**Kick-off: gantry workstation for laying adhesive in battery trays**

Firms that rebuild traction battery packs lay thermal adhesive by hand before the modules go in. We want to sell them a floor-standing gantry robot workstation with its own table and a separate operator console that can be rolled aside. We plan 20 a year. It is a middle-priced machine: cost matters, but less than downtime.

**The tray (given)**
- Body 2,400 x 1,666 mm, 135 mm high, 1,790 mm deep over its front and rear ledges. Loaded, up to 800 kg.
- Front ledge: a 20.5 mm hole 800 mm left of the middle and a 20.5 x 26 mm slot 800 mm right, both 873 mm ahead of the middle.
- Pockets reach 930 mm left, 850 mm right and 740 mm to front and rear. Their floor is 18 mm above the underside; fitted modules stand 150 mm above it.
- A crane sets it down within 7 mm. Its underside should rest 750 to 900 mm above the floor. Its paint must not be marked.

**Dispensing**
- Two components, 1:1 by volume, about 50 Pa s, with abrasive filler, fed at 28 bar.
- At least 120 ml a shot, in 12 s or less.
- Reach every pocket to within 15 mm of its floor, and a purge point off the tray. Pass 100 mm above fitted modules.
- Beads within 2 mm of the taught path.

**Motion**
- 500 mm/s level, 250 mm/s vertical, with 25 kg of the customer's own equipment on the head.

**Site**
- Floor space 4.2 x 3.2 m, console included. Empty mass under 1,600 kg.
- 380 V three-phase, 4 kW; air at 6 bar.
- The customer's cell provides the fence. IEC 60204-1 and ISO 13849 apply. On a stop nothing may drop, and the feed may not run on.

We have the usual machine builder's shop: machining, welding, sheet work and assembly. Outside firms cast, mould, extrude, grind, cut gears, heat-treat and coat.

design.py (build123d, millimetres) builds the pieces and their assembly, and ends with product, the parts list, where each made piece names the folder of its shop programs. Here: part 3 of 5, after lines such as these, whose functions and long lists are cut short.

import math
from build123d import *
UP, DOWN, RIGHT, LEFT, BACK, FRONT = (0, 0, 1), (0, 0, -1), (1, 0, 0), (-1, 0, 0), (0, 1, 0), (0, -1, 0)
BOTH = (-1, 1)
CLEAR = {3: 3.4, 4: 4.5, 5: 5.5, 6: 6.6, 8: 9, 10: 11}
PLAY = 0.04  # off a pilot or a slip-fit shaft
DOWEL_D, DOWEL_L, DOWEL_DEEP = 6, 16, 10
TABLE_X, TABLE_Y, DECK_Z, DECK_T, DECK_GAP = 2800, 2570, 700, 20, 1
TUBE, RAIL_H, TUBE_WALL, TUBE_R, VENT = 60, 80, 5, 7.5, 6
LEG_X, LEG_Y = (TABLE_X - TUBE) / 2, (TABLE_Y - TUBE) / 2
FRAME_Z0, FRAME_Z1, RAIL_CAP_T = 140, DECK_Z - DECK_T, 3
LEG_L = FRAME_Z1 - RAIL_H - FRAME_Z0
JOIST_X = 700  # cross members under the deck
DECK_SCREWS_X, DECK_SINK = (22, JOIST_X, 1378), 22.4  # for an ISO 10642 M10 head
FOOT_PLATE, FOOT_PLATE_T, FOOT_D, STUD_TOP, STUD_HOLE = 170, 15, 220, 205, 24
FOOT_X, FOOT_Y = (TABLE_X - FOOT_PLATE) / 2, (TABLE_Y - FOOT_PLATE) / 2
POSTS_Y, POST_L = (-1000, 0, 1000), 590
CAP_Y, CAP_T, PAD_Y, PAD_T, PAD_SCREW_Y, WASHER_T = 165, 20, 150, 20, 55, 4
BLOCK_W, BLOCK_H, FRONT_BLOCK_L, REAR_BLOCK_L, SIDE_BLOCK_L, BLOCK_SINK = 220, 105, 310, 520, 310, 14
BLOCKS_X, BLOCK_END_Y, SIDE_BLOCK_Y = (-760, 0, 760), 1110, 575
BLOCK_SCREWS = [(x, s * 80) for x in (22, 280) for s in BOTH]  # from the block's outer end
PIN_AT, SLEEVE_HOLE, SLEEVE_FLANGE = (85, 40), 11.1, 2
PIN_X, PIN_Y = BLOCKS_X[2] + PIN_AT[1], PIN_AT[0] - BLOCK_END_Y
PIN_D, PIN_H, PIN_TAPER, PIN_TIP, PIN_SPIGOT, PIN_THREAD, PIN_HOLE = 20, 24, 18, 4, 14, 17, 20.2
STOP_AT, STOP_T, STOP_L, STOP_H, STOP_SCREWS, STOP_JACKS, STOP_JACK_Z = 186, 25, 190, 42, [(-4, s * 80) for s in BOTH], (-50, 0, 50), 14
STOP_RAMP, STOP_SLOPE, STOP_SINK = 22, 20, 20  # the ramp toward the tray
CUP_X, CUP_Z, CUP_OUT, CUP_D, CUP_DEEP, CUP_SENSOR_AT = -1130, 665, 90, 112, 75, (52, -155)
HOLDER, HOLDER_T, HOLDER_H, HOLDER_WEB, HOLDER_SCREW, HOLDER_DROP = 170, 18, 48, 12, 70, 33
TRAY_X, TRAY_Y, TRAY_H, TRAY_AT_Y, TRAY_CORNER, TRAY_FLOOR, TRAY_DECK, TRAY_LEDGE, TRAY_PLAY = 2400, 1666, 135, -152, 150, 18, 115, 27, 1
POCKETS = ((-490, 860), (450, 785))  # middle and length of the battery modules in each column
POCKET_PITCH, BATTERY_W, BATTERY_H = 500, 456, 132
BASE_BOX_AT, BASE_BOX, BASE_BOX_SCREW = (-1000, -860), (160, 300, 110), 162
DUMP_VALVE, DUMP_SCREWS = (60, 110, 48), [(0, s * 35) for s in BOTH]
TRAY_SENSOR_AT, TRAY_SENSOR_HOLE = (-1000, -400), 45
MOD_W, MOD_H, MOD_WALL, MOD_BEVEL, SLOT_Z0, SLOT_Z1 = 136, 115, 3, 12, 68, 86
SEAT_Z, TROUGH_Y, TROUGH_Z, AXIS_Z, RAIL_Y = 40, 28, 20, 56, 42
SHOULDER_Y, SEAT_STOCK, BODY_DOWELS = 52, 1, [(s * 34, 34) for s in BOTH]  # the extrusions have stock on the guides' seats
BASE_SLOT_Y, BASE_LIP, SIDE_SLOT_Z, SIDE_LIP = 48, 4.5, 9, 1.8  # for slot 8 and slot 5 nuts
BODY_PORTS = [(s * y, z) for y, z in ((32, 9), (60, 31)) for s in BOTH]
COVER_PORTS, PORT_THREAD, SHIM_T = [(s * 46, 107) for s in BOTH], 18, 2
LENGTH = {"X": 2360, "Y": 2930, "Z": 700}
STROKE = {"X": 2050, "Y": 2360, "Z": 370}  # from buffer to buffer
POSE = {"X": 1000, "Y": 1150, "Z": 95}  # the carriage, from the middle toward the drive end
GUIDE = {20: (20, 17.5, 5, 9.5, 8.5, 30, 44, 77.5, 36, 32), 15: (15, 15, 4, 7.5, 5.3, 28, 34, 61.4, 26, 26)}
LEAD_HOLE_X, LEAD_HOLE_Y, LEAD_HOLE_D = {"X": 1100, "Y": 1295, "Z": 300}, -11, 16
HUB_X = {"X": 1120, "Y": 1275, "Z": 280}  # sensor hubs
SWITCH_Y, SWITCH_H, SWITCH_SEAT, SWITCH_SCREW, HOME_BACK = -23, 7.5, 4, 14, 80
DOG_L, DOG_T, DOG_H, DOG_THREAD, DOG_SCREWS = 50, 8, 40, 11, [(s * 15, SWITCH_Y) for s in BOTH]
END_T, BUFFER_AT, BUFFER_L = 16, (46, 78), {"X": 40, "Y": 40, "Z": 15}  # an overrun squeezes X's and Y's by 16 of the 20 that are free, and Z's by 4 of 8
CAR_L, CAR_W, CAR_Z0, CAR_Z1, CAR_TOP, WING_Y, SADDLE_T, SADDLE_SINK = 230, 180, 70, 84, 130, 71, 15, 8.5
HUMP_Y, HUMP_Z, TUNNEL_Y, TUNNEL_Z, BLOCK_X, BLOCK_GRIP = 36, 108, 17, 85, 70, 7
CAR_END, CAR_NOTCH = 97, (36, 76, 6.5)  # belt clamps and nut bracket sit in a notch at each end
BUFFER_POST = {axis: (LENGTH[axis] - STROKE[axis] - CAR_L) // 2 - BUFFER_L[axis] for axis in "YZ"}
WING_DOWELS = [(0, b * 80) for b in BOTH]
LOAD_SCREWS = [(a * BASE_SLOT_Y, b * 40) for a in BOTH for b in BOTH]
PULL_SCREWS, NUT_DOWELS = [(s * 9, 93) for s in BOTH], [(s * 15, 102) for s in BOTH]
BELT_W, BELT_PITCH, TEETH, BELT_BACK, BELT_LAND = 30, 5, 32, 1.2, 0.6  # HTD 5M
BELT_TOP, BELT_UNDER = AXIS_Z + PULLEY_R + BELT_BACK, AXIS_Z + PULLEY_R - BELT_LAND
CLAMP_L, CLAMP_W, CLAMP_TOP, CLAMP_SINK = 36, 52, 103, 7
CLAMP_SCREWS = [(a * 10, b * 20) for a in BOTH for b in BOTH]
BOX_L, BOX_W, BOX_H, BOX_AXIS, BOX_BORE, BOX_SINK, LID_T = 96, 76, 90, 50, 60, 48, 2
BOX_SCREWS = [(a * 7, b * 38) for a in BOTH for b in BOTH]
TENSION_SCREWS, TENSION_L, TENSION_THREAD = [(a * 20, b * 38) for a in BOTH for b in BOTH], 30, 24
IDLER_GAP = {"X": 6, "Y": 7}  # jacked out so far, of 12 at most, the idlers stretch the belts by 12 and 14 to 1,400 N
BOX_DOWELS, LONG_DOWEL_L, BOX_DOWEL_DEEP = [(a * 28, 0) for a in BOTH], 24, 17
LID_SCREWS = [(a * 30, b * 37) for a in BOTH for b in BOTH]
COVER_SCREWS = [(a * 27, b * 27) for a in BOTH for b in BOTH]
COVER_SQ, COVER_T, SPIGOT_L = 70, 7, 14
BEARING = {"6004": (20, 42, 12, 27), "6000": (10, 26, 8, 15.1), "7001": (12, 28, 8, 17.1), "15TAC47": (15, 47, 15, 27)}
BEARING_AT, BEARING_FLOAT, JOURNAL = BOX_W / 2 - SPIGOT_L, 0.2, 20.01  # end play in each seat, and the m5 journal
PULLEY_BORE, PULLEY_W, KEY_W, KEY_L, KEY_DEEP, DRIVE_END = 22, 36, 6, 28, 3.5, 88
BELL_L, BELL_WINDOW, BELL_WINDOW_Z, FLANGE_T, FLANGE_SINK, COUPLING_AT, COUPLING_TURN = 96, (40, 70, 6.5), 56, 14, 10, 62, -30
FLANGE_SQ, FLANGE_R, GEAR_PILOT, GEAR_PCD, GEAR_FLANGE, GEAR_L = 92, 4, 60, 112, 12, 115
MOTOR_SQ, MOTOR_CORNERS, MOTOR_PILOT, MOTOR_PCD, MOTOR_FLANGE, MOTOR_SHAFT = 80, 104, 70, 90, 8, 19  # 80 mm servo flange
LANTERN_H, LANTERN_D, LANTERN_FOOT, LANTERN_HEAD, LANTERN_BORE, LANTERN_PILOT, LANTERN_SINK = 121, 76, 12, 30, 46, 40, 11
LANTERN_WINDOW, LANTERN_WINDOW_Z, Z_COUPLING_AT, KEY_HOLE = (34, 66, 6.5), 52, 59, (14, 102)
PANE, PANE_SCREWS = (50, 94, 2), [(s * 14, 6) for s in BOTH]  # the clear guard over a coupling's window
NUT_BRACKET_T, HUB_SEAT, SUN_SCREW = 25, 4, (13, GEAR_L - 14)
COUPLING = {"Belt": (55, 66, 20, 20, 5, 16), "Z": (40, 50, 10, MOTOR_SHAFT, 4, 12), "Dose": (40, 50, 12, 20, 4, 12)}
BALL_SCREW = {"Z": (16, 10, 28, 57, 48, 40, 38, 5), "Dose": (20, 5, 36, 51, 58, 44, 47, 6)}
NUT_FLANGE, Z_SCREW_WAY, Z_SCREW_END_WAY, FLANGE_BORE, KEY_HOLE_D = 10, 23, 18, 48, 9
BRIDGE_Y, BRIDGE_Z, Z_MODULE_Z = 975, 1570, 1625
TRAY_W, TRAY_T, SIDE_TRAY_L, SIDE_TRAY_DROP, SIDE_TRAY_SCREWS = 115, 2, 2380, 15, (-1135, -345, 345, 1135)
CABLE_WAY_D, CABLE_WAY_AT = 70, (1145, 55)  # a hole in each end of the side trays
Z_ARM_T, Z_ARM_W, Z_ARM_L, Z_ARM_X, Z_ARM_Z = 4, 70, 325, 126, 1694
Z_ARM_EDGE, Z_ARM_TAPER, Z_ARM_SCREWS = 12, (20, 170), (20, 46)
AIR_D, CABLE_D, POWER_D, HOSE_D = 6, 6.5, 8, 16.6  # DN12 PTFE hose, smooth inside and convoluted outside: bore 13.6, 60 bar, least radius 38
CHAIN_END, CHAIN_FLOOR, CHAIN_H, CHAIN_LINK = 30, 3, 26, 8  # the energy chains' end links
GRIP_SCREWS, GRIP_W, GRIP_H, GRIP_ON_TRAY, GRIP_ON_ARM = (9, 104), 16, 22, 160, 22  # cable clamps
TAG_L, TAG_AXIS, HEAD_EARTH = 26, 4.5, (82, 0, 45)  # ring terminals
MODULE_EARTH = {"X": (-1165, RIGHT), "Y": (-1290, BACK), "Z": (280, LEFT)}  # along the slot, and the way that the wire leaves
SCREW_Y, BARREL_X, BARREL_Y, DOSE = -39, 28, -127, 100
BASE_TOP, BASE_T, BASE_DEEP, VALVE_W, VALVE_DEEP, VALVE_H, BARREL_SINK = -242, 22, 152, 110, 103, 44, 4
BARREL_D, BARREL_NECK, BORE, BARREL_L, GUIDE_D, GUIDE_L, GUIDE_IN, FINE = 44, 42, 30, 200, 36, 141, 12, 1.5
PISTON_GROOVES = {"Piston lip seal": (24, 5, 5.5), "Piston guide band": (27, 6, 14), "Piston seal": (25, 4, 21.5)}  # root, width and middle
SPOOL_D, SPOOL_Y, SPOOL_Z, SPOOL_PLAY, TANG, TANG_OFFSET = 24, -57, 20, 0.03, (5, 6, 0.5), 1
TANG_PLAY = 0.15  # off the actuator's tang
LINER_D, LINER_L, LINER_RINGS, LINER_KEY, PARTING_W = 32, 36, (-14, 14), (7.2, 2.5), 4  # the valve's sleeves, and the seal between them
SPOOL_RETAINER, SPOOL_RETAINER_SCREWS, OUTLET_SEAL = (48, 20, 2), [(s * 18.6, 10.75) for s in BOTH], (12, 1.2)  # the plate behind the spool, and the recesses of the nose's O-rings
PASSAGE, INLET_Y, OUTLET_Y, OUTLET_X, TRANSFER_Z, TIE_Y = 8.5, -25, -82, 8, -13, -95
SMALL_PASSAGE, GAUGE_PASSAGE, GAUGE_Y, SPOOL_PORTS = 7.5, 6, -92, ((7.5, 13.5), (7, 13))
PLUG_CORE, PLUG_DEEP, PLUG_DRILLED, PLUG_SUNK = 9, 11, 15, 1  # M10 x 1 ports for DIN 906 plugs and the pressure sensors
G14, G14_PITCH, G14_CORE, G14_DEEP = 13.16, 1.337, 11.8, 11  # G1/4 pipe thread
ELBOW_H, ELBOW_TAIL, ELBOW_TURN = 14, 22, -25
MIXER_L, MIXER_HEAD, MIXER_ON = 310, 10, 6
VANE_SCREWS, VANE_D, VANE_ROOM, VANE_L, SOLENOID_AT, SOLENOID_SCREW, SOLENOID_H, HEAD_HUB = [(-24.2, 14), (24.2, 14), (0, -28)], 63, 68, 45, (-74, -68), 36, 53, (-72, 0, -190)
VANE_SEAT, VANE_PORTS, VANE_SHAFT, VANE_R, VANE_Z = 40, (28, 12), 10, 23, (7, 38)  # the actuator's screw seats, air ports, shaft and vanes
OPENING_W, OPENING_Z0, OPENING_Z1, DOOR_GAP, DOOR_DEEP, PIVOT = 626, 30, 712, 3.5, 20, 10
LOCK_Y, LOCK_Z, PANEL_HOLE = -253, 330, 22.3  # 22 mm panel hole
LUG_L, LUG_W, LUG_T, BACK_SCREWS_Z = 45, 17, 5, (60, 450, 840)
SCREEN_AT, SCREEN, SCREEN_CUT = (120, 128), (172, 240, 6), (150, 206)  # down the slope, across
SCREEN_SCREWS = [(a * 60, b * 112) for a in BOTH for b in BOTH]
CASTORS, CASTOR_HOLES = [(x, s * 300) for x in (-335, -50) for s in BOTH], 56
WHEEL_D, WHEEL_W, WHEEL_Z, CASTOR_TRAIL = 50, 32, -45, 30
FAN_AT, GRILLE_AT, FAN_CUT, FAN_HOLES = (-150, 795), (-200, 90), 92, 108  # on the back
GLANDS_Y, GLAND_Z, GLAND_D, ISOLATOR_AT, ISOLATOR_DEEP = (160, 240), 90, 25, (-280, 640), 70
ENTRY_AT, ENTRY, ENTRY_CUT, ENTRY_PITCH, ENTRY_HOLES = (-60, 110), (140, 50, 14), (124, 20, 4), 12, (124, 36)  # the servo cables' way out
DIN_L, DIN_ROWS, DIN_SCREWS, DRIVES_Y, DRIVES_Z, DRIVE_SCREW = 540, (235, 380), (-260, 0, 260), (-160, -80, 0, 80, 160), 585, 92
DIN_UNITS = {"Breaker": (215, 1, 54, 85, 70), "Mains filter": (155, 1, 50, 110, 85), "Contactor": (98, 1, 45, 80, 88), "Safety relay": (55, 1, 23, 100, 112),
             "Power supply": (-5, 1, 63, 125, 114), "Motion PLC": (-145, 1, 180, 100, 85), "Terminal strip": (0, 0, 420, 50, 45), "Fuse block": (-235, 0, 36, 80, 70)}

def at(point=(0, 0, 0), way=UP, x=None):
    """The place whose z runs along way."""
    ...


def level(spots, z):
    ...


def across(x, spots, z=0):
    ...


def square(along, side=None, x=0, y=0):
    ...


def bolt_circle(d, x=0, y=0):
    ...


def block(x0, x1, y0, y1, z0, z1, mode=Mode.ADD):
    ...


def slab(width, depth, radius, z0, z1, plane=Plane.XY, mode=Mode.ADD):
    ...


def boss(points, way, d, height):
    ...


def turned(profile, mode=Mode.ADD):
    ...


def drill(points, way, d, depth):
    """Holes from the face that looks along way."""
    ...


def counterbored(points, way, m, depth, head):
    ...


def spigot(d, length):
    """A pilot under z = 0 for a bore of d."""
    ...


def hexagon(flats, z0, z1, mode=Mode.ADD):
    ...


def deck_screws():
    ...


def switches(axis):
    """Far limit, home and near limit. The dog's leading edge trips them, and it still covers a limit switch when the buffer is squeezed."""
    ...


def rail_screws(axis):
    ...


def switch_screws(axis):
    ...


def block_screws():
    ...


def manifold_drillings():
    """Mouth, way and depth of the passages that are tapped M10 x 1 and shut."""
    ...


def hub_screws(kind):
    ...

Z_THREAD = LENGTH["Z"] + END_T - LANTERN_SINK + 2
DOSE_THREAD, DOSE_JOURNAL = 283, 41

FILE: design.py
def make_dose_ball_screw():
    with BuildPart() as screw:
        turned([(0, -DOSE_JOURNAL), (7, -DOSE_JOURNAL), (7.5, 0.5 - DOSE_JOURNAL), (7.5, 0), (10, 0), (10, DOSE_THREAD), (6, DOSE_THREAD), (6, DOSE_THREAD + 31), (5.5, DOSE_THREAD + 31.5), (0, DOSE_THREAD + 31.5)])
    return screw.part


def make_ball_nut(kind):
    """Its flange seats on z = 0, and its body points down."""
    d, _, body, length, flange, flats, pcd, m = BALL_SCREW[kind]
    with BuildPart() as nut:
        boss([(0, 0, 0)], UP, flange, NUT_FLANGE)
        block(-flange, flange, -flats / 2, flats / 2, 0, NUT_FLANGE, Mode.INTERSECT)
        spigot(body, length - NUT_FLANGE)
        Hole(d / 2)
        drill(level(bolt_circle(pcd), NUT_FLANGE), UP, CLEAR[m], NUT_FLANGE)
    return nut.part


# ---- Bought fluid parts

def make_static_mixer():
    """The rim of its open bell is z = 0."""
    with BuildPart() as mixer:
        turned([(8, 0), (6.5, -12), (6.5, 20 - MIXER_L), (3, -MIXER_L), (4, -MIXER_L), (8.3, 20 - MIXER_L), (8.3, -MIXER_HEAD), (9.9, -MIXER_HEAD), (9.9, 0)])
        for k in range(9):
            with Locations(Pos(0, 0, -30 - 30 * k) * Rot(0, 0, 90 * k)):
                Box(1.2, 14, 28)
    return mixer.part


def make_lip_seal():
    """A U-cup, open downward."""
    r, rim = PISTON_GROOVES["Piston lip seal"][0] / 2, BORE / 2
    with BuildPart() as seal:
        turned([(r, 2.5), (r, -2), (r + 0.9, -2), ((r + rim) / 2, 0), (rim - 0.7, -2), (rim + 0.2, -2), (rim - 0.1, 0.5), (rim - 0.1, 2.5)])
    return seal.part


def make_guide_band():
    r, rim = PISTON_GROOVES["Piston guide band"][0] / 2, (BORE - PLAY) / 2
    with BuildPart() as band:
        turned([(r, -2.8), (rim, -2.8), (rim, 2.8), (r, 2.8)])
    return band.part


def make_elbow(stud, bore, tail=HOSE_D):
    """G1/4 stud down, hose tail along x."""
    with BuildPart() as elbow:
        boss([(0, 0, 0)], DOWN, G14, stud)
        slab(19, 19, 4, 0, ELBOW_H + 9.5)
        boss([(0, 0, ELBOW_H)], RIGHT, tail, ELBOW_TAIL)
        drill([(0, 0, -stud)], DOWN, 9, stud + ELBOW_H + 6)
        drill([(ELBOW_TAIL, 0, ELBOW_H)], RIGHT, bore, ELBOW_TAIL)
    return elbow.part


def make_dump_valve():
    width, length, height = DUMP_VALVE
    with BuildPart() as valve:
        slab(width, length, 4, 0, height)
        boss([(0, length / 2, height / 2)], BACK, 32, 40)  # coil
        boss([(0, -length / 2, height / 2)], FRONT, 24, 45)  # silencer
        for s in BOTH:  # G1/2 from the air line, and to the drum pumps
            drill([(s * width / 2, 0, height / 2)], (s, 0, 0), 19, 14)
        drill(level(DUMP_SCREWS, height), UP, CLEAR[6], height)
    return valve.part


def make_pressure_sensor():
    with BuildPart() as sensor:
        boss([(0, 0, 0)], DOWN, 10, 8)
        hexagon(19, 0, 7)
        boss([(0, 0, 7)], UP, 18, 27)
    return sensor.part


def make_vane_case():
    with BuildPart() as case:
        boss([(0, 0, 0)], UP, VANE_D, VANE_L)
        drill([(0, 0, 0)], DOWN, VANE_SHAFT + 0.1, VANE_Z[0])
        drill([(0, 0, VANE_Z[0] - 0.1)], DOWN, 2 * VANE_R + 0.4, VANE_Z[1] - VANE_Z[0] + 0.2)
        counterbored(level(VANE_SCREWS, VANE_L), UP, 5, VANE_L, VANE_L - VANE_SEAT)
        boss([(-VANE_D / 2 - 5, 0, z) for z in VANE_PORTS], RIGHT, 9, 8)
    return case.part


def make_vane_shaft():
    with BuildPart() as shaft:
        boss([(0, 0, VANE_Z[1])], DOWN, VANE_SHAFT, VANE_Z[1] + TANG[1] - 0.5)
        block(-VANE_R, VANE_R, -1.5, 1.5, *VANE_Z)
        for s in BOTH:
            block(TANG_OFFSET + s * (TANG[0] - TANG_PLAY) / 2, s * VANE_SHAFT, -VANE_SHAFT, VANE_SHAFT, -TANG[1], 0, Mode.SUBTRACT)
    return shaft.part


def make_solenoid_valve():
    with BuildPart() as valve:
        slab(26, 2 * SOLENOID_SCREW + 14, 3, 0, SOLENOID_H)
        drill([(0, s * SOLENOID_SCREW, SOLENOID_H) for s in BOTH], UP, CLEAR[4], SOLENOID_H)
    return valve.part


def make_solenoid_coil():
    with BuildPart() as coil:
        slab(26, 2 * SOLENOID_SCREW - 10, 3, SOLENOID_H, SOLENOID_H + 31)
    return coil.part


# ---- Bought electrical parts

def make_flat_sensor():
    """It senses upward at the origin; the lead leaves along x."""
    with BuildPart() as sensor:
        block(-6, 22, -4, 8, 0, SWITCH_H)
        counterbored([(SWITCH_SCREW, 4, SWITCH_H)], UP, 3, SWITCH_H, SWITCH_H - SWITCH_SEAT)
    return sensor.part


def make_cable_bush():
    r = LEAD_HOLE_D / 2
    with BuildPart() as bush:
        turned([(r - 1.2, -2), (r - 0.4, -2), (r + 0.5, 0), (r - 0.05, 0), (r - 0.05, TROUGH_Z), (r + 2, TROUGH_Z), (r + 2, TROUGH_Z + 1), (r, TROUGH_Z + 1), (r - 1.2, TROUGH_Z - 1)])
        with PolarLocations(r, 4):  # slits let the barb spring in
            Box(5, 1.5, TROUGH_Z, mode=Mode.SUBTRACT)
    return bush.part


def make_edge_trim():
    r = CABLE_WAY_D / 2
    with BuildPart() as trim:
        turned([(r - 2, -1.5), (r + 4, -1.5), (r + 4, 0), (r, 0), (r, TRAY_T), (r + 4, TRAY_T), (r + 4, TRAY_T + 1.5), (r - 2, TRAY_T + 1.5)])
    return trim.part


def make_chain_end():
    """The end link of an energy chain, which leaves along x. A cable clamp stands on its tongue."""
    with BuildPart() as link:
        block(-GRIP_W / 2, CHAIN_END, GRIP_SCREWS[0] - 5, GRIP_SCREWS[1] + 5, 0, CHAIN_FLOOR)
        for y in GRIP_SCREWS:
            block(GRIP_W / 2 + 1, CHAIN_END, y - CHAIN_LINK / 2, y + CHAIN_LINK / 2, 0, CHAIN_H)
            boss([(CHAIN_END, y - CHAIN_LINK / 2, CHAIN_H / 2)], BACK, CHAIN_H - 1, CHAIN_LINK)
        drill([(0, y, CHAIN_FLOOR) for y in GRIP_SCREWS], UP, CLEAR[4], CHAIN_FLOOR)
    return link.part


SERVO_LEADS = [(k, column, ENTRY_PITCH * (2 * k + column / 2 - 4), size) for k in range(len(DRIVES_Y)) for column, size in zip(BOTH, (POWER_D, CABLE_D))]  # drive, socket, place and size


def make_cable_entry():
    with BuildPart() as entry:
        slab(*ENTRY[:2], 4, 0, ENTRY[2])
        for _, _, x, size in SERVO_LEADS:
            drill([(-x, 0, 0)], DOWN, size, ENTRY[2])
        drill(level(square(*ENTRY_HOLES), 0), DOWN, 4, 10)
    return entry.part


def make_earth_tag(m):
    """A ring terminal; its wire leaves along x."""
    with BuildPart() as tag:
        boss([(0, 0, 0)], UP, m + 7, 1)
        block(0, TAG_L, -3, 3, 0, 1)
        boss([(TAG_L, 0, TAG_AXIS)], LEFT, 8.5, 12)
        drill([(TAG_L, 0, TAG_AXIS)], RIGHT, CABLE_D, 12)
        Hole(m / 2 + 0.2)
    return tag.part


def make_earth_stud():
    with BuildPart() as stud:
        turned([(0, 0), (6, 0), (6, 2), (3, 2), (3, 12), (0, 12)])
    return stud.part


def make_sensor_hub():
    with BuildPart() as hub:
        slab(60, 26, 4, 0, 14)
        counterbored([(0, 0, 14)], UP, 6, 14, 8)
    return hub.part


def make_base_box():
    """It hangs under z = 0 by two ears."""
    with BuildPart() as box:
        slab(*BASE_BOX[:2], 8, -BASE_BOX[2], 0)
        slab(40, 2 * BASE_BOX_SCREW + 20, 8, -4, 0)
        drill([(0, s * BASE_BOX_SCREW, 0) for s in BOTH], UP, CLEAR[6], 4)
        drill(level(DUMP_SCREWS, -BASE_BOX[2]), DOWN, 6, 14)
    return box.part


def make_gland():
    with BuildPart() as gland:
        turned([(0, -10), (GLAND_D / 2, -10), (GLAND_D / 2, 1), (14.5, 1), (14.5, 22), (11, 27), (0, 27)])
        hexagon(30, 0, 6)
        Hole(8)
    return gland.part


def make_touchscreen():
    with BuildPart() as panel:
        slab(*SCREEN[:2], 4, 0, SCREEN[2])
        slab(SCREEN_CUT[0] - 2, SCREEN_CUT[1] - 2, 3, -36, 0)
        slab(110, 160, 1, SCREEN[2] - 2, SCREEN[2], mode=Mode.SUBTRACT)
        drill(level(SCREEN_SCREWS, 0), DOWN, 4, 5)
    return panel.part


def make_screen_glass():
    with BuildPart() as glass:
        slab(109, 159, 1, SCREEN[2] - 2, SCREEN[2] - 1)
    return glass.part


def make_panel_body(collar, recess=0):
    """The collar, M22 barrel and contacts of a 22 mm panel device."""
    with BuildPart() as body:
        turned([(0, -44), (9.5, -44), (9.5, -14), (11, -14), (11, 0), (14.5, 0), (14.5, collar - 1), (13.5, collar), (0, collar)])
        if recess:
            drill([(0, 0, collar)], UP, 18.2, recess)
    return body.part


def make_mushroom():
    with BuildPart() as head:
        turned([(0, 5), (9, 5), (9, 20), (20, 20), (20, 31), (14, 37), (0, 39)])
    return head.part


def make_button_cap():
    with BuildPart() as cap:
        turned([(0, -2), (9, -2), (9, 3), (8, 4), (0, 4)])
    return cap.part


def make_stop_guard():
    with BuildPart() as guard:
        turned([(PANEL_HOLE / 2, 0), (36, 0), (38, 30), (35, 30), (33, 2), (PANEL_HOLE / 2, 2)])
        block(-50, 50, -16, 16, 10, 30, Mode.SUBTRACT)
    return guard.part


def make_isolator():
    with BuildPart() as switch:
        add(make_panel_body(4))
        slab(64, 64, 5, 0, 5)
        slab(12, 50, 4, 5, 28)
    return switch.part


def make_isolator_contacts():
    with BuildPart() as contacts:
        slab(48, 56, 3, -ISOLATOR_DEEP, -20)
        drill([(0, 0, -20)], UP, 19, 24)
    return contacts.part


def make_lock_body():
    with BuildPart() as lock:
        slab(28, 104, 12, 0, 5, Plane((0, 34, 0)))
        slab(16, 66, 6, 5, 9, Plane((0, 48, 0)))
        boss([(0, 0, 0)], DOWN, 22, 18)
        Hole(7.05)
    return lock.part


def make_lock_spindle():
    with BuildPart() as spindle:
        turned([(0, -DOOR_DEEP - LUG_T), (7, -DOOR_DEEP - LUG_T), (7, 5.1), (9, 5.1), (9, 9), (0, 9)])
        block(-4, 4, -4, 4, -DOOR_DEEP - LUG_T - 3, 0)
        drill([(0, 0, -DOOR_DEEP - LUG_T - 3)], DOWN, 6, 12)
        block(-1, 1, -5, 5, 5, 9, Mode.SUBTRACT)
    return spindle.part


def make_lock_tongue():
    with BuildPart() as tongue:
        slab(78, 18, 6, -3, 0, Plane((28, 0, 0)))
        block(-4, 4, -4, 4, -3, 0, Mode.SUBTRACT)
    return tongue.part


def castor_fork(cheek, trail):
    with BuildSketch(Plane.XZ) as side:
        Polygon(*cheek, align=None)
    extrude(side.sketch, amount=WHEEL_W / 2 + 2.5, both=True)
    block(-trail - 29, 40, -WHEEL_W / 2 - 0.5, WHEEL_W / 2 + 0.5, -60, -18, Mode.SUBTRACT)
    boss([(-trail, -WHEEL_W / 2 - 6, WHEEL_Z)], BACK, 8, WHEEL_W + 12)
    slab(70, 70, 5, -2, 0)
    drill(level(square(CASTOR_HOLES), 0), UP, 6.4, 2)


def make_swivel_castor():
    with BuildPart() as fork:
        castor_fork([(26, -12), (-42, -12), (-76, -20), (-76, -25), (-48, -26), (-40, -54), (-18, -54), (26, -26)], CASTOR_TRAIL)
        boss([(0, 0, 0)], DOWN, 54, 14)
    return fork.part


def make_fixed_castor():
    with BuildPart() as fork:
        castor_fork([(35, 0), (-35, 0), (-35, -30), (-12, -54), (12, -54), (35, -30)], 0)
    return fork.part


def make_castor_wheel():
    with BuildPart() as wheel:
        boss([(0, -WHEEL_W / 2, 0)], BACK, WHEEL_D, WHEEL_W)
        fillet(wheel.edges().filter_by(GeomType.CIRCLE), 4)
        drill([(0, WHEEL_W / 2, 0)], BACK, 8.2, WHEEL_W)
    return wheel.part


def make_filter(depth):
    """A louvred filter; with depth it has a fan behind it."""
    with BuildPart() as vent:
        slab(124, 124, 5, 0, 12)
        slab(FAN_CUT, FAN_CUT, 4, -depth, 0)
        drill([(0, 0, -depth)], DOWN, FAN_CUT - 6, depth + 6)
        with GridLocations(1, 12, 1, 7):
            Box(FAN_CUT - 4, 7, 12, align=(Align.CENTER, Align.CENTER, Align.MIN), mode=Mode.SUBTRACT)
        drill(level(square(FAN_HOLES), 0), DOWN, 4, 10)
    return vent.part


def make_din_rail():
    with BuildPart() as rail:  # TS 35 x 7.5
        block(-DIN_L / 2, DIN_L / 2, -13.5, 13.5, 0, 7.5)
        block(-DIN_L / 2, DIN_L / 2, -17.5, 17.5, 6.5, 7.5)
        block(-DIN_L / 2, DIN_L / 2, -12.5, 12.5, 1, 7.5, Mode.SUBTRACT)
        drill([(x, 0, 1) for x in DIN_SCREWS], UP, CLEAR[4], 1)
    return rail.part

def make_din_unit(name):
    width, height, depth = DIN_UNITS[name][2:]
    with BuildPart() as unit:
        block(-width / 2, width / 2, -height / 2, height / 2, 3, depth - 14)
        block(-width / 2, width / 2, -height / 4, height / 4, 3, depth)
        block(-width, width, -17.5, 17.5, 6.5, 7.5, Mode.SUBTRACT)
        block(-width, width, -15, 15, 3, 7.5, Mode.SUBTRACT)
        with Locations((0, 0, depth - 14)):  # terminals
            with GridLocations(15, 0.75 * height, max(1, width // 15), 2):
                Box(6, 6, 8, mode=Mode.SUBTRACT)
    return unit.part


def make_servo_drive():
    with BuildPart() as drive:
        block(-27, 27, -85, 85, 0, 160)
        block(-27, 27, -DRIVE_SCREW - 7, DRIVE_SCREW + 7, 0, 4)
        with Locations((14, 0, 40)):  # heat sink
            with GridLocations(7, 1, 3, 1):
                Box(4, 170, 60, mode=Mode.SUBTRACT)
        with Locations((0, 0, 160)):  # sockets
            with GridLocations(24, 55, 2, 3):
                Box(14, 36, 16)
        drill([(0, s * DRIVE_SCREW, 4) for s in BOTH], UP, CLEAR[4], 4)
    return drive.part


# ---- The workpiece

def make_battery_tray():
    ledge_y, pin_y = -TRAY_Y / 2, PIN_Y - TRAY_AT_Y
    with BuildPart() as tray:
        for grow, z0, z1, mode in ((0, 0, TRAY_H, Mode.ADD), (12, TRAY_H - 12, TRAY_H, Mode.ADD), (-22, TRAY_DECK, TRAY_H, Mode.SUBTRACT)):
            with BuildSketch(Plane.XY.offset(z0)) as plan:
                Rectangle(TRAY_X + 2 * grow, TRAY_Y + 2 * grow)
                chamfer(plan.vertices(), TRAY_CORNER + 0.6 * grow)
            extrude(amount=z1 - z0, mode=mode)
        with BuildSketch():  # mounting ledges
            Polygon((TRAY_X / 2 - TRAY_CORNER, ledge_y), (TRAY_CORNER - TRAY_X / 2, ledge_y), (TRAY_CORNER + 62 - TRAY_X / 2, ledge_y - 62), (TRAY_X / 2 - TRAY_CORNER - 62, ledge_y - 62), align=None)
            mirror(about=Plane.XZ)
        extrude(amount=TRAY_LEDGE, dir=UP)
        for x, length in POCKETS:
            with Locations(*[(x, k * POCKET_PITCH, TRAY_FLOOR) for k in (-1, 0, 1)]):
                Box(length + 16, BATTERY_W + 20, TRAY_H, align=(Align.CENTER, Align.CENTER, Align.MIN), mode=Mode.SUBTRACT)
        drill([(x, pin_y, 0) for x in (-PIN_X, 920)], DOWN, 10, TRAY_LEDGE)
        with BuildSketch():  # a hole and a slot for the pins
            with Locations((-PIN_X, pin_y)):
                Circle((PIN_D + 0.5) / 2)
            with Locations((PIN_X, pin_y)):
                SlotOverall(PIN_D + 6, PIN_D + 0.5)
        extrude(amount=PIN_H + 0.5, mode=Mode.SUBTRACT)
    return tray.part


def make_battery_module(length):
    with BuildPart() as module:
        slab(length, BATTERY_W, 6, 0, BATTERY_H)
        chamfer(module.edges().group_by(Axis.Z)[-1], 3)
    return module.part


# ---- Where each copy goes, and in which order

PLACES, BODIES, JOINS, JOINTS, COUPLES, STOPS, DRIVES, CABLES, EARTHS = {}, {"frame": []}, [], [], [], [], [], [], {}


class Bench:
    """A group that is built aside. Places and ways are given in its own frame."""

    def __init__(self, name, frame=Location(), body="frame", steps=None):
        self.name, self.frame, self.body, self.steps = name, frame, body, [] if steps is None else steps

    def at(self, place=Location(), body=None):
        return Bench(self.name, self.frame * place, body or self.body, self.steps)

    def aside(self, name):
        return Bench(name, self.frame, self.body)

    def point(self, point=(0, 0, 0)):
        return [round(v, 3) for v in (self.frame * Pos(*point)).position]

    def way(self, way=UP):
        return [round(v, 4) + 0.0 for v in (self.frame * Pos(*way)).position - self.frame.position]

    def copy(self, piece, place=Location(), body=None):
        PLACES.setdefault(piece, []).append(self.frame * place)
        name = f"{piece}-{len(PLACES[piece])}"
        BODIES.setdefault(body or self.body, []).append(name)
        return name

    def step(self, names, way=UP, travel=200):
        self.steps.append({"put": names, "from": self.way(way), "travel": travel} if self.steps else {"put": names})
        return names

    def by_path(self, names, *moves):
        self.steps.append({"put": names, "path": [self.way(move) for move in moves]})
        return names

    def put(self, piece, places, way=UP, travel=200):
        return self.step([self.copy(piece, place) for place in places], way, travel)

    def one(self, piece, place=Location(), way=UP, travel=200):
        return self.put(piece, [place], way, travel)[0]

    def screws(self, piece, points, way=UP, travel=None):
        length = piece.rpartition("x")[2]
        return self.put(piece, [at(p, way) for p in points], way, travel or (int(length) + 15 if length.isdigit() else 40))

    def unit(self, parts, place=Location(), way=UP, travel=200):
        """The parts of one bought unit, each with its body."""
        return self.step([self.copy(piece, place, body) for piece, body in parts], way, travel)

    def in_place(self, piece, places, how):
        names = [self.copy(piece, place) for place in places]
        self.steps.append({"put": names, "in_place": how})
        return names

    def take(self, group, way=UP, travel=300):
        self.steps += [{"group": group.name, "steps": group.steps}, {"put": ["@" + group.name], "from": self.way(way), "travel": travel}]

    def dowels(self, points, way, holder, piece="Dowel"):
        join("press", self.put(piece, [at(p, way) * Pos(0, 0, -DOWEL_L / 2) for p in points], way, 40), holder)  # m6 pins, driven into H7 holes with retaining compound

    def bearing(self, size, place, shaft, turns_with, way):
        inner, _ = self.unit([(f"Bearing {size} inner ring", turns_with), (f"Bearing {size} outer ring", None)], place, way)
        join("press", inner, shaft)  # on the ball screws a light fit, and a lock nut clamps each fixed pair

    def joint(self, name, kind, point, axis, moves=None, **more):
        JOINTS.append({"name": name, "type": kind, "on": self.body, "moves": moves or name, "at": self.point(point), "axis": self.way(axis), **more})

    def run(self, corners, radius=25):
        """A cable's way round these corners, as points with their directions."""
        spots = [Vector(*self.point(c)) for c in corners]
        ways = [(b - a).normalized() for a, b in zip(spots, spots[1:])]
        through = [(spots[0], ways[0])]
        for spot, before, after in zip(spots[1:], ways, ways[1:]):
            back = radius * math.tan(math.radians(before.get_angle(after)) / 2)
            through += [(spot - before * back, before), (spot + after * back, after)]
        through.append((spots[-1], ways[-1]))
        apart = [p for k, p in enumerate(through) if k == 0 or (p[0] - through[k - 1][0]).length > 0.5]
        return [[self.body, [round(v, 2) for v in p], [round(v, 3) for v in w]] for p, w in apart]


def join(how, these, those):
    JOINS.extend([a, b, how] for a in ([these] if isinstance(these, str) else these) for b in ([those] if isinstance(those, str) else those))


def cable(d, *runs, finish="light grey plastic"):
    CABLES.append({"d": d, "finish": finish, "through": [point for run in runs for point in run]})


def build_earth(bench, name, place, screw="Button screw M6x12", piece="Earth tag"):
    """A ring terminal on a bare patch, with a screw of its own."""
    tag = EARTHS[name] = bench.at(place)
    tag.screws(piece, [(0, 0, 0)])
    tag.screws(screw, [(0, 0, 1)])


def build_earth_stud(bench, name, place, sheet):
    """The stud is welded on before the sheet is coated."""
    join("weld", bench.at(place).screws("Earth stud", [(0, 0, 0)]), sheet)
    build_earth(bench, name, place * Pos(0, 0, 2), "Lock nut M6")


ABOUT = Pos(0, sum(GRIP_SCREWS), 0) * Rot(0, 0, 180)  # the other way round on a clamp's two screws


def build_grip(grip):
    grip.one("Cable clamp")
    grip.screws("Screw M4x35", [(0, y, GRIP_H) for y in GRIP_SCREWS])


def build_chain_end(end, axis, sheet, way=1):
    """Two screws hold the end link and the clamp of its leads on the sheet."""
    end.one(f"{axis} chain end", Location() if way > 0 else ABOUT)
    build_grip(end.at(Pos(0, 0, CHAIN_FLOOR)))
    end.screws("Lock nut M4", [(0, y, -sheet) for y in GRIP_SCREWS], DOWN)


def build_frame(site):
    """MIG welded on a fixture, then painted."""
    weld, turn, steps = site.aside("welded frame"), Rot(0, 0, 90), (-1, 0, 1)
    low, high, joists = FRAME_Z0 + RAIL_H / 2, FRAME_Z1 - RAIL_H / 2, (-LEG_X, -JOIST_X, 0, JOIST_X, LEG_X)
    rails, members = {-1: weld.one("Top rail", Pos(0, -LEG_Y, high))}, {}
    for j in (0, 1):
        members[j] = weld.put("Cross member", [Pos(x, (j - 0.5) * LEG_Y, high) * turn for x in joists])
        rails[j] = weld.one("Top rail", Pos(0, j * LEG_Y, high))
        join("weld", members[j], [rails[j - 1], rails[j]])
    for s in BOTH:
        for j, cap in zip(steps, weld.put("Rail cap", [at((s * (TABLE_X / 2 - RAIL_CAP_T), j * LEG_Y, high), (s, 0, 0)) for j in steps], (s, 0, 0), 20)):
            join("weld", cap, rails[j])
    grid = [(i, j) for i in steps for j in steps]
    legs = dict(zip(grid, weld.put("Leg", [Pos(i * LEG_X, j * LEG_Y, FRAME_Z0 + LEG_L / 2) for i, j in grid], DOWN, 50)))
    for piece, (di, dj), lie in (("Lower long rail", (1, 0), Location()), ("Lower cross rail", (0, 1), turn)):
        bays = [(i, j) for i, j in grid if (i + di, j + dj) in legs]
        for (i, j), rail in zip(bays, weld.put(piece, [Pos((i + di / 2) * LEG_X, (j + dj / 2) * LEG_Y, low) * lie for i, j in bays], DOWN, 100)):
            join("weld", rail, [legs[i, j], legs[i + di, j + dj]])
    for (i, j), plate in zip(grid, weld.put("Foot plate", [Pos(i * FOOT_X, j * FOOT_Y, FRAME_Z0 - FOOT_PLATE_T) for i, j in grid], DOWN, 50)):
        join("weld", legs[i, j], [plate, rails[j]])
    stands = [(s, y) for s in BOTH for y in POSTS_Y]
    posts = weld.put("Post", [Pos(s * LEG_X, y, FRAME_Z1 + POST_L / 2) for s, y in stands])
    caps = weld.put("Post cap", [Pos(s * LEG_X, y, FRAME_Z1 + POST_L) for s, y in stands])
    for (s, y), post, cap in zip(stands, posts, caps):
        join("weld", post, [cap, members[y > 0][-(s > 0)] if y else rails[0]])
    on_rails = [(x, j) for x in DECK_SCREWS_X for j in steps if (x, j * LEG_Y) in deck_screws()]
    tops = [(s * x, j * LEG_Y, rails[j]) for x, j in on_rails for s in BOTH] + [(x, (j - 0.5) * LEG_Y, tube) for j in (0, 1) for x, tube in zip(joists, members[j]) if x]
    fronts = [(CUP_X + s * HOLDER_SCREW, j * LEG_Y - TUBE / 2, rails[j]) for s, j in ((-1, -1), (1, -1), (1, 0))]  # cup holder and earth screw
    for spots, z, way in ((tops, FRAME_Z1, UP), (fronts, CUP_Z - HOLDER_DROP, FRONT)):
        for (_, _, tube), bush in zip(spots, weld.put("Frame boss", [at((x, y, z), way) for x, y, _ in spots], way, 700)):
            join("weld", bush, tube)
    site.take(weld)
    build_earth(site, "frame", at((*fronts[-1][:2], CUP_Z - HOLDER_DROP), FRONT), "Screw M10x16", "Frame earth tag")
    site.screws("Nut M20", [(i * FOOT_X, j * FOOT_Y, FRAME_Z0 - FOOT_PLATE_T) for i, j in grid], DOWN)
    site.put("Levelling foot", [Pos(i * FOOT_X, j * FOOT_Y) * Rot(0, 0, 55) for i, j in grid], DOWN, 120)


def build_deck(site):
    deck = site.at(Pos(0, 0, DECK_Z))
    for turn in (0, 180):
        half = deck.at(Rot(0, 0, turn))
        plate, = half.by_path([half.copy("Deck half")], (0, 0, 30), (-200, 0, 0), (0, 0, 700))
        half.screws("Deck screw", level(deck_screws(), 0), UP, 50)
    pins = [(s * PIN_X, PIN_Y) for s in BOTH]
    deck.screws("Locating pin", level(pins, 0))
    deck.screws("Heavy washer", level(pins, -DECK_T), DOWN)
    deck.screws("Screw M8x20", level(pins, -DECK_T - WASHER_T), DOWN)
    blocks = [("Front block", Pos(x, -BLOCK_END_Y) * Rot(0, 0, 90)) for x in BLOCKS_X] + [("Rear block", Pos(x, BLOCK_END_Y) * Rot(0, 0, -90)) for x in BLOCKS_X]
    sides = [Rot(0, 0, turn) * Pos(-TABLE_X / 2, s * SIDE_BLOCK_Y) for turn in (0, 180) for s in BOTH]
    blocks += [("Side block", place) for place in sides]
    deck.step([deck.copy(piece, place) for piece, place in blocks], UP, 700)
    deck.put("Block sleeve", [place * Pos(x, y) for _, place in blocks for x, y in BLOCK_SCREWS], UP, 130)
    deck.put("Screw M8x110", [place * Pos(x, y, BLOCK_H - BLOCK_SINK + SLEEVE_FLANGE) for _, place in blocks for x, y in BLOCK_SCREWS], UP, 130)
    stops = [place * Pos(STOP_AT, 0, BLOCK_H) for place in sides]
    deck.put("Side stop", stops)
    deck.put("Screw M8x45", [place * Pos(x, y, STOP_H - STOP_SINK) for place in stops for x, y in STOP_SCREWS], UP, 70)
    for place in stops:
        deck.at(place).screws("Jack screw", [((TABLE_X - TRAY_X) / 2 - TRAY_PLAY - STOP_AT - 20, y, STOP_JACK_Z) for y in STOP_JACKS], LEFT)
    sensor = deck.at(Pos(*TRAY_SENSOR_AT))
    join("snap", sensor.one("Cable bush", Pos(TRAY_SENSOR_HOLE, 0, -DECK_T)), plate)
    sensor.one("Tray sensor")
    sensor.screws("Screw M3x10", [(SWITCH_SCREW, 4, SWITCH_SEAT)])
    box = deck.at(Pos(*BASE_BOX_AT, -DECK_T))
    box.one("Base terminal box", way=DOWN)
    box.screws("Screw M6x16", [(0, s * BASE_BOX_SCREW, -4) for s in BOTH], DOWN)
    dump = box.at(at((0, 0, -BASE_BOX[2]), DOWN))
    dump.one("Dump valve")
    dump.screws("Screw M6x60", level(DUMP_SCREWS, DUMP_VALVE[2]))
    purge = site.at(Pos(CUP_X, -TABLE_Y / 2, CUP_Z))
    holder = purge.one("Cup holder", way=FRONT)
    purge.screws("Screw M10x25", [(s * HOLDER_SCREW, -HOLDER_WEB, -HOLDER_DROP) for s in BOTH], FRONT)
    sensor = purge.at(at((*CUP_SENSOR_AT, -HOLDER_T), DOWN, BACK))
    sensor.one("Cup sensor")
    sensor.screws("Screw M3x10", [(SWITCH_SCREW, 4, SWITCH_SEAT)])
    join("rests", purge.one("Purge cup", Pos(0, -CUP_OUT)), holder)


def build_track(mod, axis, base_nuts, side_nuts=()):
    """The body with its slot nuts, switches and rails."""
    body = mod.one(f"{axis} body")
    join("snap", mod.one("Cable bush", Pos(LEAD_HOLE_X[axis], LEAD_HOLE_Y)), body)
    hub, earth = (HUB_X[axis], BASE_SLOT_Y), (MODULE_EARTH[axis][0], -BASE_SLOT_Y)
    nuts = [mod.copy(f"Slot nut M{m}", at((x, y, BASE_LIP), DOWN)) for m, x, y in [*base_nuts, (6, *hub), (6, *earth)]]
    nuts += [mod.copy("Slot nut M5", at((x, s * (MOD_W / 2 - SIDE_LIP), SIDE_SLOT_Z), (0, s, 0))) for x, s in side_nuts]
    mod.step(nuts, RIGHT, LENGTH[axis])
    mod.one("Sensor hub", at((*hub, 0), DOWN), DOWN)
    mod.screws("Screw M6x16", [(*hub, -6)], DOWN)
    build_earth(mod, mod.name, at((*earth, 0), DOWN, MODULE_EARTH[axis][1]))
    mod.put("Limit switch", [Pos(x, SWITCH_Y, TROUGH_Z) for x in switches(axis)])
    mod.screws("Screw M3x10", level(switch_screws(axis), TROUGH_Z + SWITCH_SEAT), UP, 70)
    for k, x in enumerate(switches(axis)):
        y, z, hole = LEAD_HOLE_Y + 3.2 * (1 - k), TROUGH_Z + 3.5, LEAD_HOLE_X[axis]
        cable(3, mod.run([(x + 22, SWITCH_Y + 2, z), (x + 30, SWITCH_Y + 2, z), (x + 48, y, z), (hole, y, z), (hole, y, -5 - 3.2 * k), (hole, BASE_SLOT_Y - 13, -5 - 3.2 * k)], 10))
    mod.put(f"{axis} rail", [Pos(0, s * RAIL_Y, SEAT_Z) for s in BOTH])
    mod.screws("Screw M5x16", level(rail_screws(axis), SEAT_Z + GUIDE[20][1] - GUIDE[20][4]), UP, 45)
    return body


def build_blocks(car, axis):
    car.put(f"{axis} ball block", [Pos(x, y, SEAT_Z) * Rot(0, 0, 180 * (x < 0)) for x, y in square(2 * BLOCK_X, 2 * RAIL_Y)], RIGHT, 450)  # grease nipples outward


def build_carriage(car, nut_dowels=()):
    group = car.aside(f"{car.name} carriage")
    carriage = group.one("Carriage")
    group.one("Switch dog", Pos(0, 0, CAR_Z0), DOWN)
    group.screws("Screw M4x16", level(DOG_SCREWS, CAR_Z0 + BLOCK_GRIP), UP, 70)
    group.dowels(level(WING_DOWELS, CAR_TOP), UP, carriage)
    if nut_dowels:
        group.dowels(across(CAR_END, nut_dowels), RIGHT, carriage)
    car.take(group, UP, 100)
    car.screws("Screw M5x12", level(block_screws(), CAR_Z0 + BLOCK_GRIP), UP, 70)
    return carriage


def build_end(end, piece, label, axis):
    group = end.aside(f"{end.name} {label} plate")
    plate = group.one(piece)
    if axis in BUFFER_POST:
        group.screws("Z buffer post" if axis == "Z" else "Buffer post", across(0, [BUFFER_AT]), LEFT)
    buffer, = group.screws("Z buffer" if axis == "Z" else "Buffer", across(-BUFFER_POST.get(axis, 0), [BUFFER_AT]), LEFT)
    end.take(group, RIGHT, 200)
    end.screws("Screw M6x25", across(END_T - 7, BODY_PORTS), RIGHT)
    return plate, buffer


def build_cover(mod, axis):
    mod.one(f"{axis} cover", Pos(SHIM_T / 2, 0, 0))
    mod.one("Cover shim", at((-LENGTH[axis] / 2, 0, 0), RIGHT))
    for s in BOTH:
        mod.screws("Screw M5x25", across(s * (LENGTH[axis] / 2 + END_T - 6), COVER_PORTS), (s, 0, 0))


def flange_screws(face):
    """They go in between two flanges; the driver passes through the upper one."""
    for s in BOTH:
        face.by_path([face.copy("Screw M6x25", Pos(x, y)) for x, y in bolt_circle(GEAR_PCD) if s * x > 0], (0, 0, 30), (s * 40, 0, 0), (0, 0, 300))


def build_motor(face, kind, rotor):
    parts = face.unit([(f"{kind} motor", None), (f"{kind} motor rotor", rotor)])
    face.screws("Screw M6x20", level(bolt_circle(MOTOR_PCD), MOTOR_FLANGE), UP, 190)
    return parts


def build_coupling(bench, kind, shaft):
    """It comes with its clamp screws, which a key reaches through the housing's window."""
    group = bench.aside(f"{bench.body} coupling")
    coupling = group.one(f"{kind} coupling")
    group.screws("Screw M{}x{}".format(*COUPLING[kind][4:]), across(HUB_SEAT, hub_screws(kind)), RIGHT)
    bench.take(group, UP, 200)
    join("clamp", coupling, shaft)
    return coupling


def build_guard(housing, side):
    pane = housing.at(at((side / 2, 0, 0), RIGHT))
    pane.one("Coupling guard")
    pane.screws("Washer M4", level(PANE_SCREWS, PANE[2]))
    pane.screws("Button screw M4x10", level(PANE_SCREWS, PANE[2] + 0.8))


def build_gear_motor(face, kind, ratio, output, rotor, coupling):
    face.joint(rotor, "hinge", (0, 0, GEAR_L), UP)
    _, carrier, sun = face.unit([(f"{kind} gearbox", None), (f"{kind} gearbox output", output), (f"{kind} gearbox input", rotor)])
    flange_screws(face.at(Pos(0, 0, GEAR_FLANGE)))
    motor = build_motor(face.at(Pos(0, 0, GEAR_L)), kind, rotor)
    face.at(body=rotor).screws("Screw M4x12", across(HUB_SEAT, [SUN_SCREW]), RIGHT, 60)
    join("clamp", coupling, carrier)
    join("clamp", sun, motor[1])
    COUPLES.append({"follows": rotor, "drive": output, "ratio": ratio, "between": [sun, carrier], "unit": True})
    return motor


def build_belt_module(mod, axis, carries, side, base_nuts, side_nuts, window, plugs):
    """side: where the drive stands; window, plugs: the ways that its coupling's window and its motor's plugs face."""
    build_track(mod, axis, base_nuts, side_nuts)
    car = mod.at(Pos(POSE[axis], 0, 0), carries)
    build_blocks(car, axis)
    carriage, pulleys, boxes = build_carriage(car), {}, []
    grips = [car.at(Rot(0, 0, turn) * Pos(CAR_END + CLAMP_L / 2, 0, 0)) for turn in (0, 180)]
    for grip in grips:
        clamp = grip.one("Belt clamp", Pos(0, 0, CLAMP_TOP))
        grip.screws("Screw M6x45", across(CLAMP_L / 2 - CLAMP_SINK, PULL_SCREWS), RIGHT)
    for s, label in ((1, "drive"), (-1, "idler")):
        end, wheel = mod.at(Rot(0, 0, 90 - 90 * s) * Pos(LENGTH[axis] / 2, 0, 0)), f"{mod.name} {label} pulley"
        plate, buffer = build_end(end, "End plate", label, axis)
        STOPS.append({"joint": axis, "at": s * STROKE[axis] / 2 - POSE[axis], "between": [carriage, buffer]})
        gap, dowel, screw = (0, "Dowel", "Screw M6x60") if s > 0 else (IDLER_GAP[axis], "Long dowel", "Screw M6x65")
        end.dowels(across(END_T, BOX_DOWELS, AXIS_Z), RIGHT, plate, dowel)
        box = end.at(Pos(END_T + gap + BOX_AXIS, 0, AXIS_Z))
        boxes.append(box)
        box.one("Pulley housing", way=RIGHT)
        box.screws(screw, across(BOX_L - BOX_AXIS - BOX_SINK, BOX_SCREWS), RIGHT, 120)
        box.joint(wheel, "hinge", (0, 0, 0), (0, s, 0))
        axle = box.at(at(way=(0, s * side, 0), x=window))
        group = axle.aside(wheel + " set")
        shaft = group.at(body=wheel).one(f"{label.capitalize()} shaft")
        group.at(body=wheel).one("Key", Pos(PULLEY_BORE / 2 - KEY_DEEP, 0, 0), RIGHT, 20)
        pulleys[label] = group.at(body=wheel).one("Pulley")
        for way in (UP, DOWN):
            group.bearing("6004", at(way=way) * Pos(0, 0, BEARING_AT), shaft, wheel, way)
        axle.take(group, UP, 150)
        for way in (DOWN,) if s > 0 else (UP, DOWN):
            cover = axle.at(at(way=way) * Pos(0, 0, BOX_W / 2))
            cover.one("Bearing cover")
            cover.screws("Button screw M6x16", level(COVER_SCREWS, COVER_T))
        if s > 0:
            drive, drive_shaft = axle, shaft
    belt, = mod.in_place(f"{axis} belt", [Pos(-IDLER_GAP[axis] / 2, 0, AXIS_Z)], "threaded")
    for grip in grips:
        grip.by_path([grip.copy("Toothed plate", Pos(0, 0, BELT_UNDER))], (20, 0, 0), (0, -200, 0))
        grip.screws("Screw M5x30", level(CLAMP_SCREWS, CLAMP_TOP))
    # The belt goes in slack. Four set screws then jack the idler's housing out along its dowels until the belt rings true, and the housing's own screws lock it.
    boxes[1].screws("Tension screw", across(TENSION_L - BOX_AXIS - IDLER_GAP[axis], TENSION_SCREWS), RIGHT, 120)
    for box in boxes:
        box.one("Housing lid", at((BOX_L - BOX_AXIS, 0, 0), RIGHT), RIGHT)
        box.screws("Button screw M4x10", across(BOX_L - BOX_AXIS + LID_T, LID_SCREWS), RIGHT)
    build_cover(mod, axis)
    wheel = f"{mod.name} drive pulley"
    COUPLES.append({"follows": wheel, "drive": axis, "ratio": 360 / (TEETH * BELT_PITCH), "between": [pulleys["drive"], clamp], "belt": belt})
    COUPLES.append({"follows": f"{mod.name} idler pulley", "drive": wheel, "between": [pulleys["idler"], pulleys["drive"]], "belt": belt})
    drive.one("Coupling housing", Pos(0, 0, BOX_W / 2))
    coupling = build_coupling(drive.at(Pos(0, 0, COUPLING_AT) * Rot(0, 0, COUPLING_TURN), wheel), "Belt", drive_shaft)
    face = BOX_W / 2 + BELL_L + FLANGE_T
    drive.one("Gearbox flange", Pos(0, 0, face - FLANGE_T))
    drive.screws("Screw M6x110", level(COVER_SCREWS, face - FLANGE_SINK))
    motor = build_gear_motor(boxes[0].at(at(way=(0, side, 0), x=plugs) * Pos(0, 0, face)), "Belt", 10, wheel, f"{mod.name} rotor", coupling)
    build_guard(drive.at(Pos(0, 0, BOX_W / 2)), COVER_SQ)
    DRIVES.append({"joint": axis, "by": motor, "rated": 850, "peak": 1300, "speed": 500})  # 2.4 N m x 10 x 0.9 on the pulley; the drive limits the peak to what the belt's teeth bear


def build_z_module(mod):
    arm = [(6, Z_ARM_Z + z - Z_MODULE_Z, -BASE_SLOT_Y) for z in Z_ARM_SCREWS]
    body = build_track(mod, "Z", [(8, BRIDGE_Z - Z_MODULE_Z + v, u) for u, v in LOAD_SCREWS] + arm)
    car, top = mod.at(Pos(POSE["Z"], 0, 0), "head"), LENGTH["Z"] / 2 + END_T
    build_blocks(car, "Z")
    carriage = build_carriage(car, NUT_DOWELS)
    for s in BOTH:  # on milled ends and dowels, both bearings and the nut lie in line with the rails
        mod.dowels(across(s * LENGTH["Z"] / 2, BODY_DOWELS), (s, 0, 0), body)
    _, low = build_end(mod.at(Rot(0, 0, 180) * Pos(LENGTH["Z"] / 2, 0, 0)), "Z bottom plate", "bottom", "Z")
    axle = mod.at(at((top - LANTERN_SINK, 0, AXIS_Z), RIGHT, BACK))
    axle.joint("Z screw", "hinge", (0, 0, 0), UP)
    group = mod.aside("Z screw set")
    bracket = group.at(Pos(POSE["Z"] + CAR_END, 0, AXIS_Z), "head")
    spindle = Bench(group.name, axle.frame, mod.body, group.steps)
    screw, nut = group.step([spindle.copy("Z ball screw", body="Z screw"), bracket.copy("Z ball nut", at((NUT_BRACKET_T, 0, 0), RIGHT, UP))])
    bracket.one("Nut bracket", way=LEFT, travel=650)
    bracket.screws("Screw M5x20", across(NUT_BRACKET_T + NUT_FLANGE, bolt_circle(BALL_SCREW["Z"][6])), RIGHT)
    spindle.bearing("6000", at((0, 0, -Z_THREAD), DOWN), screw, "Z screw", DOWN)
    mod.take(group, RIGHT, 750)
    car.screws("Screw M6x40", across(CAR_END + NUT_BRACKET_T, PULL_SCREWS), RIGHT)
    _, high = build_end(mod.at(Pos(LENGTH["Z"] / 2, 0, 0)), "Z top plate", "top", "Z")
    width = BEARING["7001"][2]
    for k in (0, 1):
        axle.bearing("7001", Pos(0, 0, k * width), screw, "Z screw", UP)
    axle.at(body="Z screw").one("Z bearing spacer", Pos(0, 0, 2 * width))
    axle.at(body="Z screw").one("Shaft nut M12", Pos(0, 0, 2 * width + 4))
    axle.one("Z motor housing", Pos(0, 0, LANTERN_SINK))
    flange_screws(axle.at(Pos(0, 0, LANTERN_SINK + LANTERN_FOOT)))
    coupling = build_coupling(axle.at(Pos(0, 0, LANTERN_SINK + Z_COUPLING_AT), "Z screw"), "Z", screw)
    motor = build_motor(axle.at(Pos(0, 0, LANTERN_SINK + LANTERN_H) * Rot(0, 0, -90)), "Z", "Z screw")
    join("clamp", coupling, motor[1])
    build_guard(axle.at(Pos(0, 0, LANTERN_SINK)), FLANGE_SQ)
    build_cover(mod, "Z")
    STOPS.extend({"joint": "Z", "at": s * STROKE["Z"] / 2 - POSE["Z"], "between": [carriage, buffer]} for s, buffer in ((-1, low), (1, high)))
    COUPLES.append({"follows": "Z screw", "drive": "Z", "ratio": -360 / BALL_SCREW["Z"][1], "between": [screw, nut], "unit": True})
    DRIVES.append({"joint": "Z", "by": motor, "rated": 1350, "peak": 4000, "speed": 250, "brake": True})  # 2.4 N m x 0.9 on a lead of 10


def build_valve(valve):
    """The manifold with its spool, ports and the two cylinders."""
    manifold = valve.one("Manifold")
    for mouth, way, _ in manifold_drillings():
        if way != UP:  # each cylinder has a burst plug, which gives before the mixer or a seal does
            valve.one("Burst plug" if way == FRONT else "Port plug", at(mouth, way) * Pos(0, 0, -PLUG_SUNK), way, 40)
    axle = valve.at(at((0, SPOOL_Y, SPOOL_Z), RIGHT))
    axle.joint("valve", "hinge", (0, 0, 0), UP, "spool", range=[0, 90])
    join("press", axle.one("Parting seal", Pos(0, 0, -PARTING_W / 2), UP, 120), manifold)
    for s in BOTH:
        liner = axle.at(Pos(0, 0, s * BARREL_X)).aside(f"sleeve {'AB'[s > 0]}")
        join("glue", liner.one("Valve sleeve"), manifold)
        liner.in_place("Spool seal", [Pos(0, 0, z) for z in LINER_RINGS], "threaded")  # each springs into its groove just inside the sleeve's end
        axle.take(liner, (0, 0, s), 100)
    valve.screws("Sleeve screw", [mouth for mouth, way, _ in manifold_drillings() if way == UP])
    axle.at(body="spool").one("Valve spool", way=UP, travel=160)
    axle.one("Spool retainer", Pos(0, 0, -VALVE_W / 2 - SPOOL_RETAINER[2]), DOWN, 60)
    axle.screws("Button screw M4x10", level(SPOOL_RETAINER_SCREWS, -VALVE_W / 2 - SPOOL_RETAINER[2]), DOWN, 60)
    vane = axle.unit([("Vane actuator", None), ("Vane actuator shaft", "spool")], Pos(0, 0, VALVE_W / 2))
    axle.screws("Screw M5x50", level(VANE_SCREWS, VALVE_W / 2 + VANE_SEAT))
    DRIVES.append({"joint": "valve", "by": vane, "rated": 9.2, "peak": 9.2, "speed": 300})  # it breaks the spool loose against its seals and the supply's 28 bar
    valve.put("Hose elbow", [Pos(s * BARREL_X, INLET_Y, VALVE_H) * Rot(0, 0, ELBOW_TURN) for s in BOTH])
    valve.screws("Pressure sensor", [(s * BARREL_X, GAUGE_Y, VALVE_H) for s in BOTH])
    valve.unit([("Solenoid valve", None), ("Solenoid coil", None)], Pos(*SOLENOID_AT))
    valve.screws("Screw M4x60", [(SOLENOID_AT[0], SOLENOID_AT[1] + s * SOLENOID_SCREW, SOLENOID_H) for s in BOTH])
    valve.put("Cylinder seal", [Pos(s * BARREL_X, BARREL_Y, 0.8 - BARREL_SINK) for s in BOTH])
    valve.put("Metering cylinder", [Pos(s * BARREL_X, BARREL_Y, -BARREL_SINK) for s in BOTH])
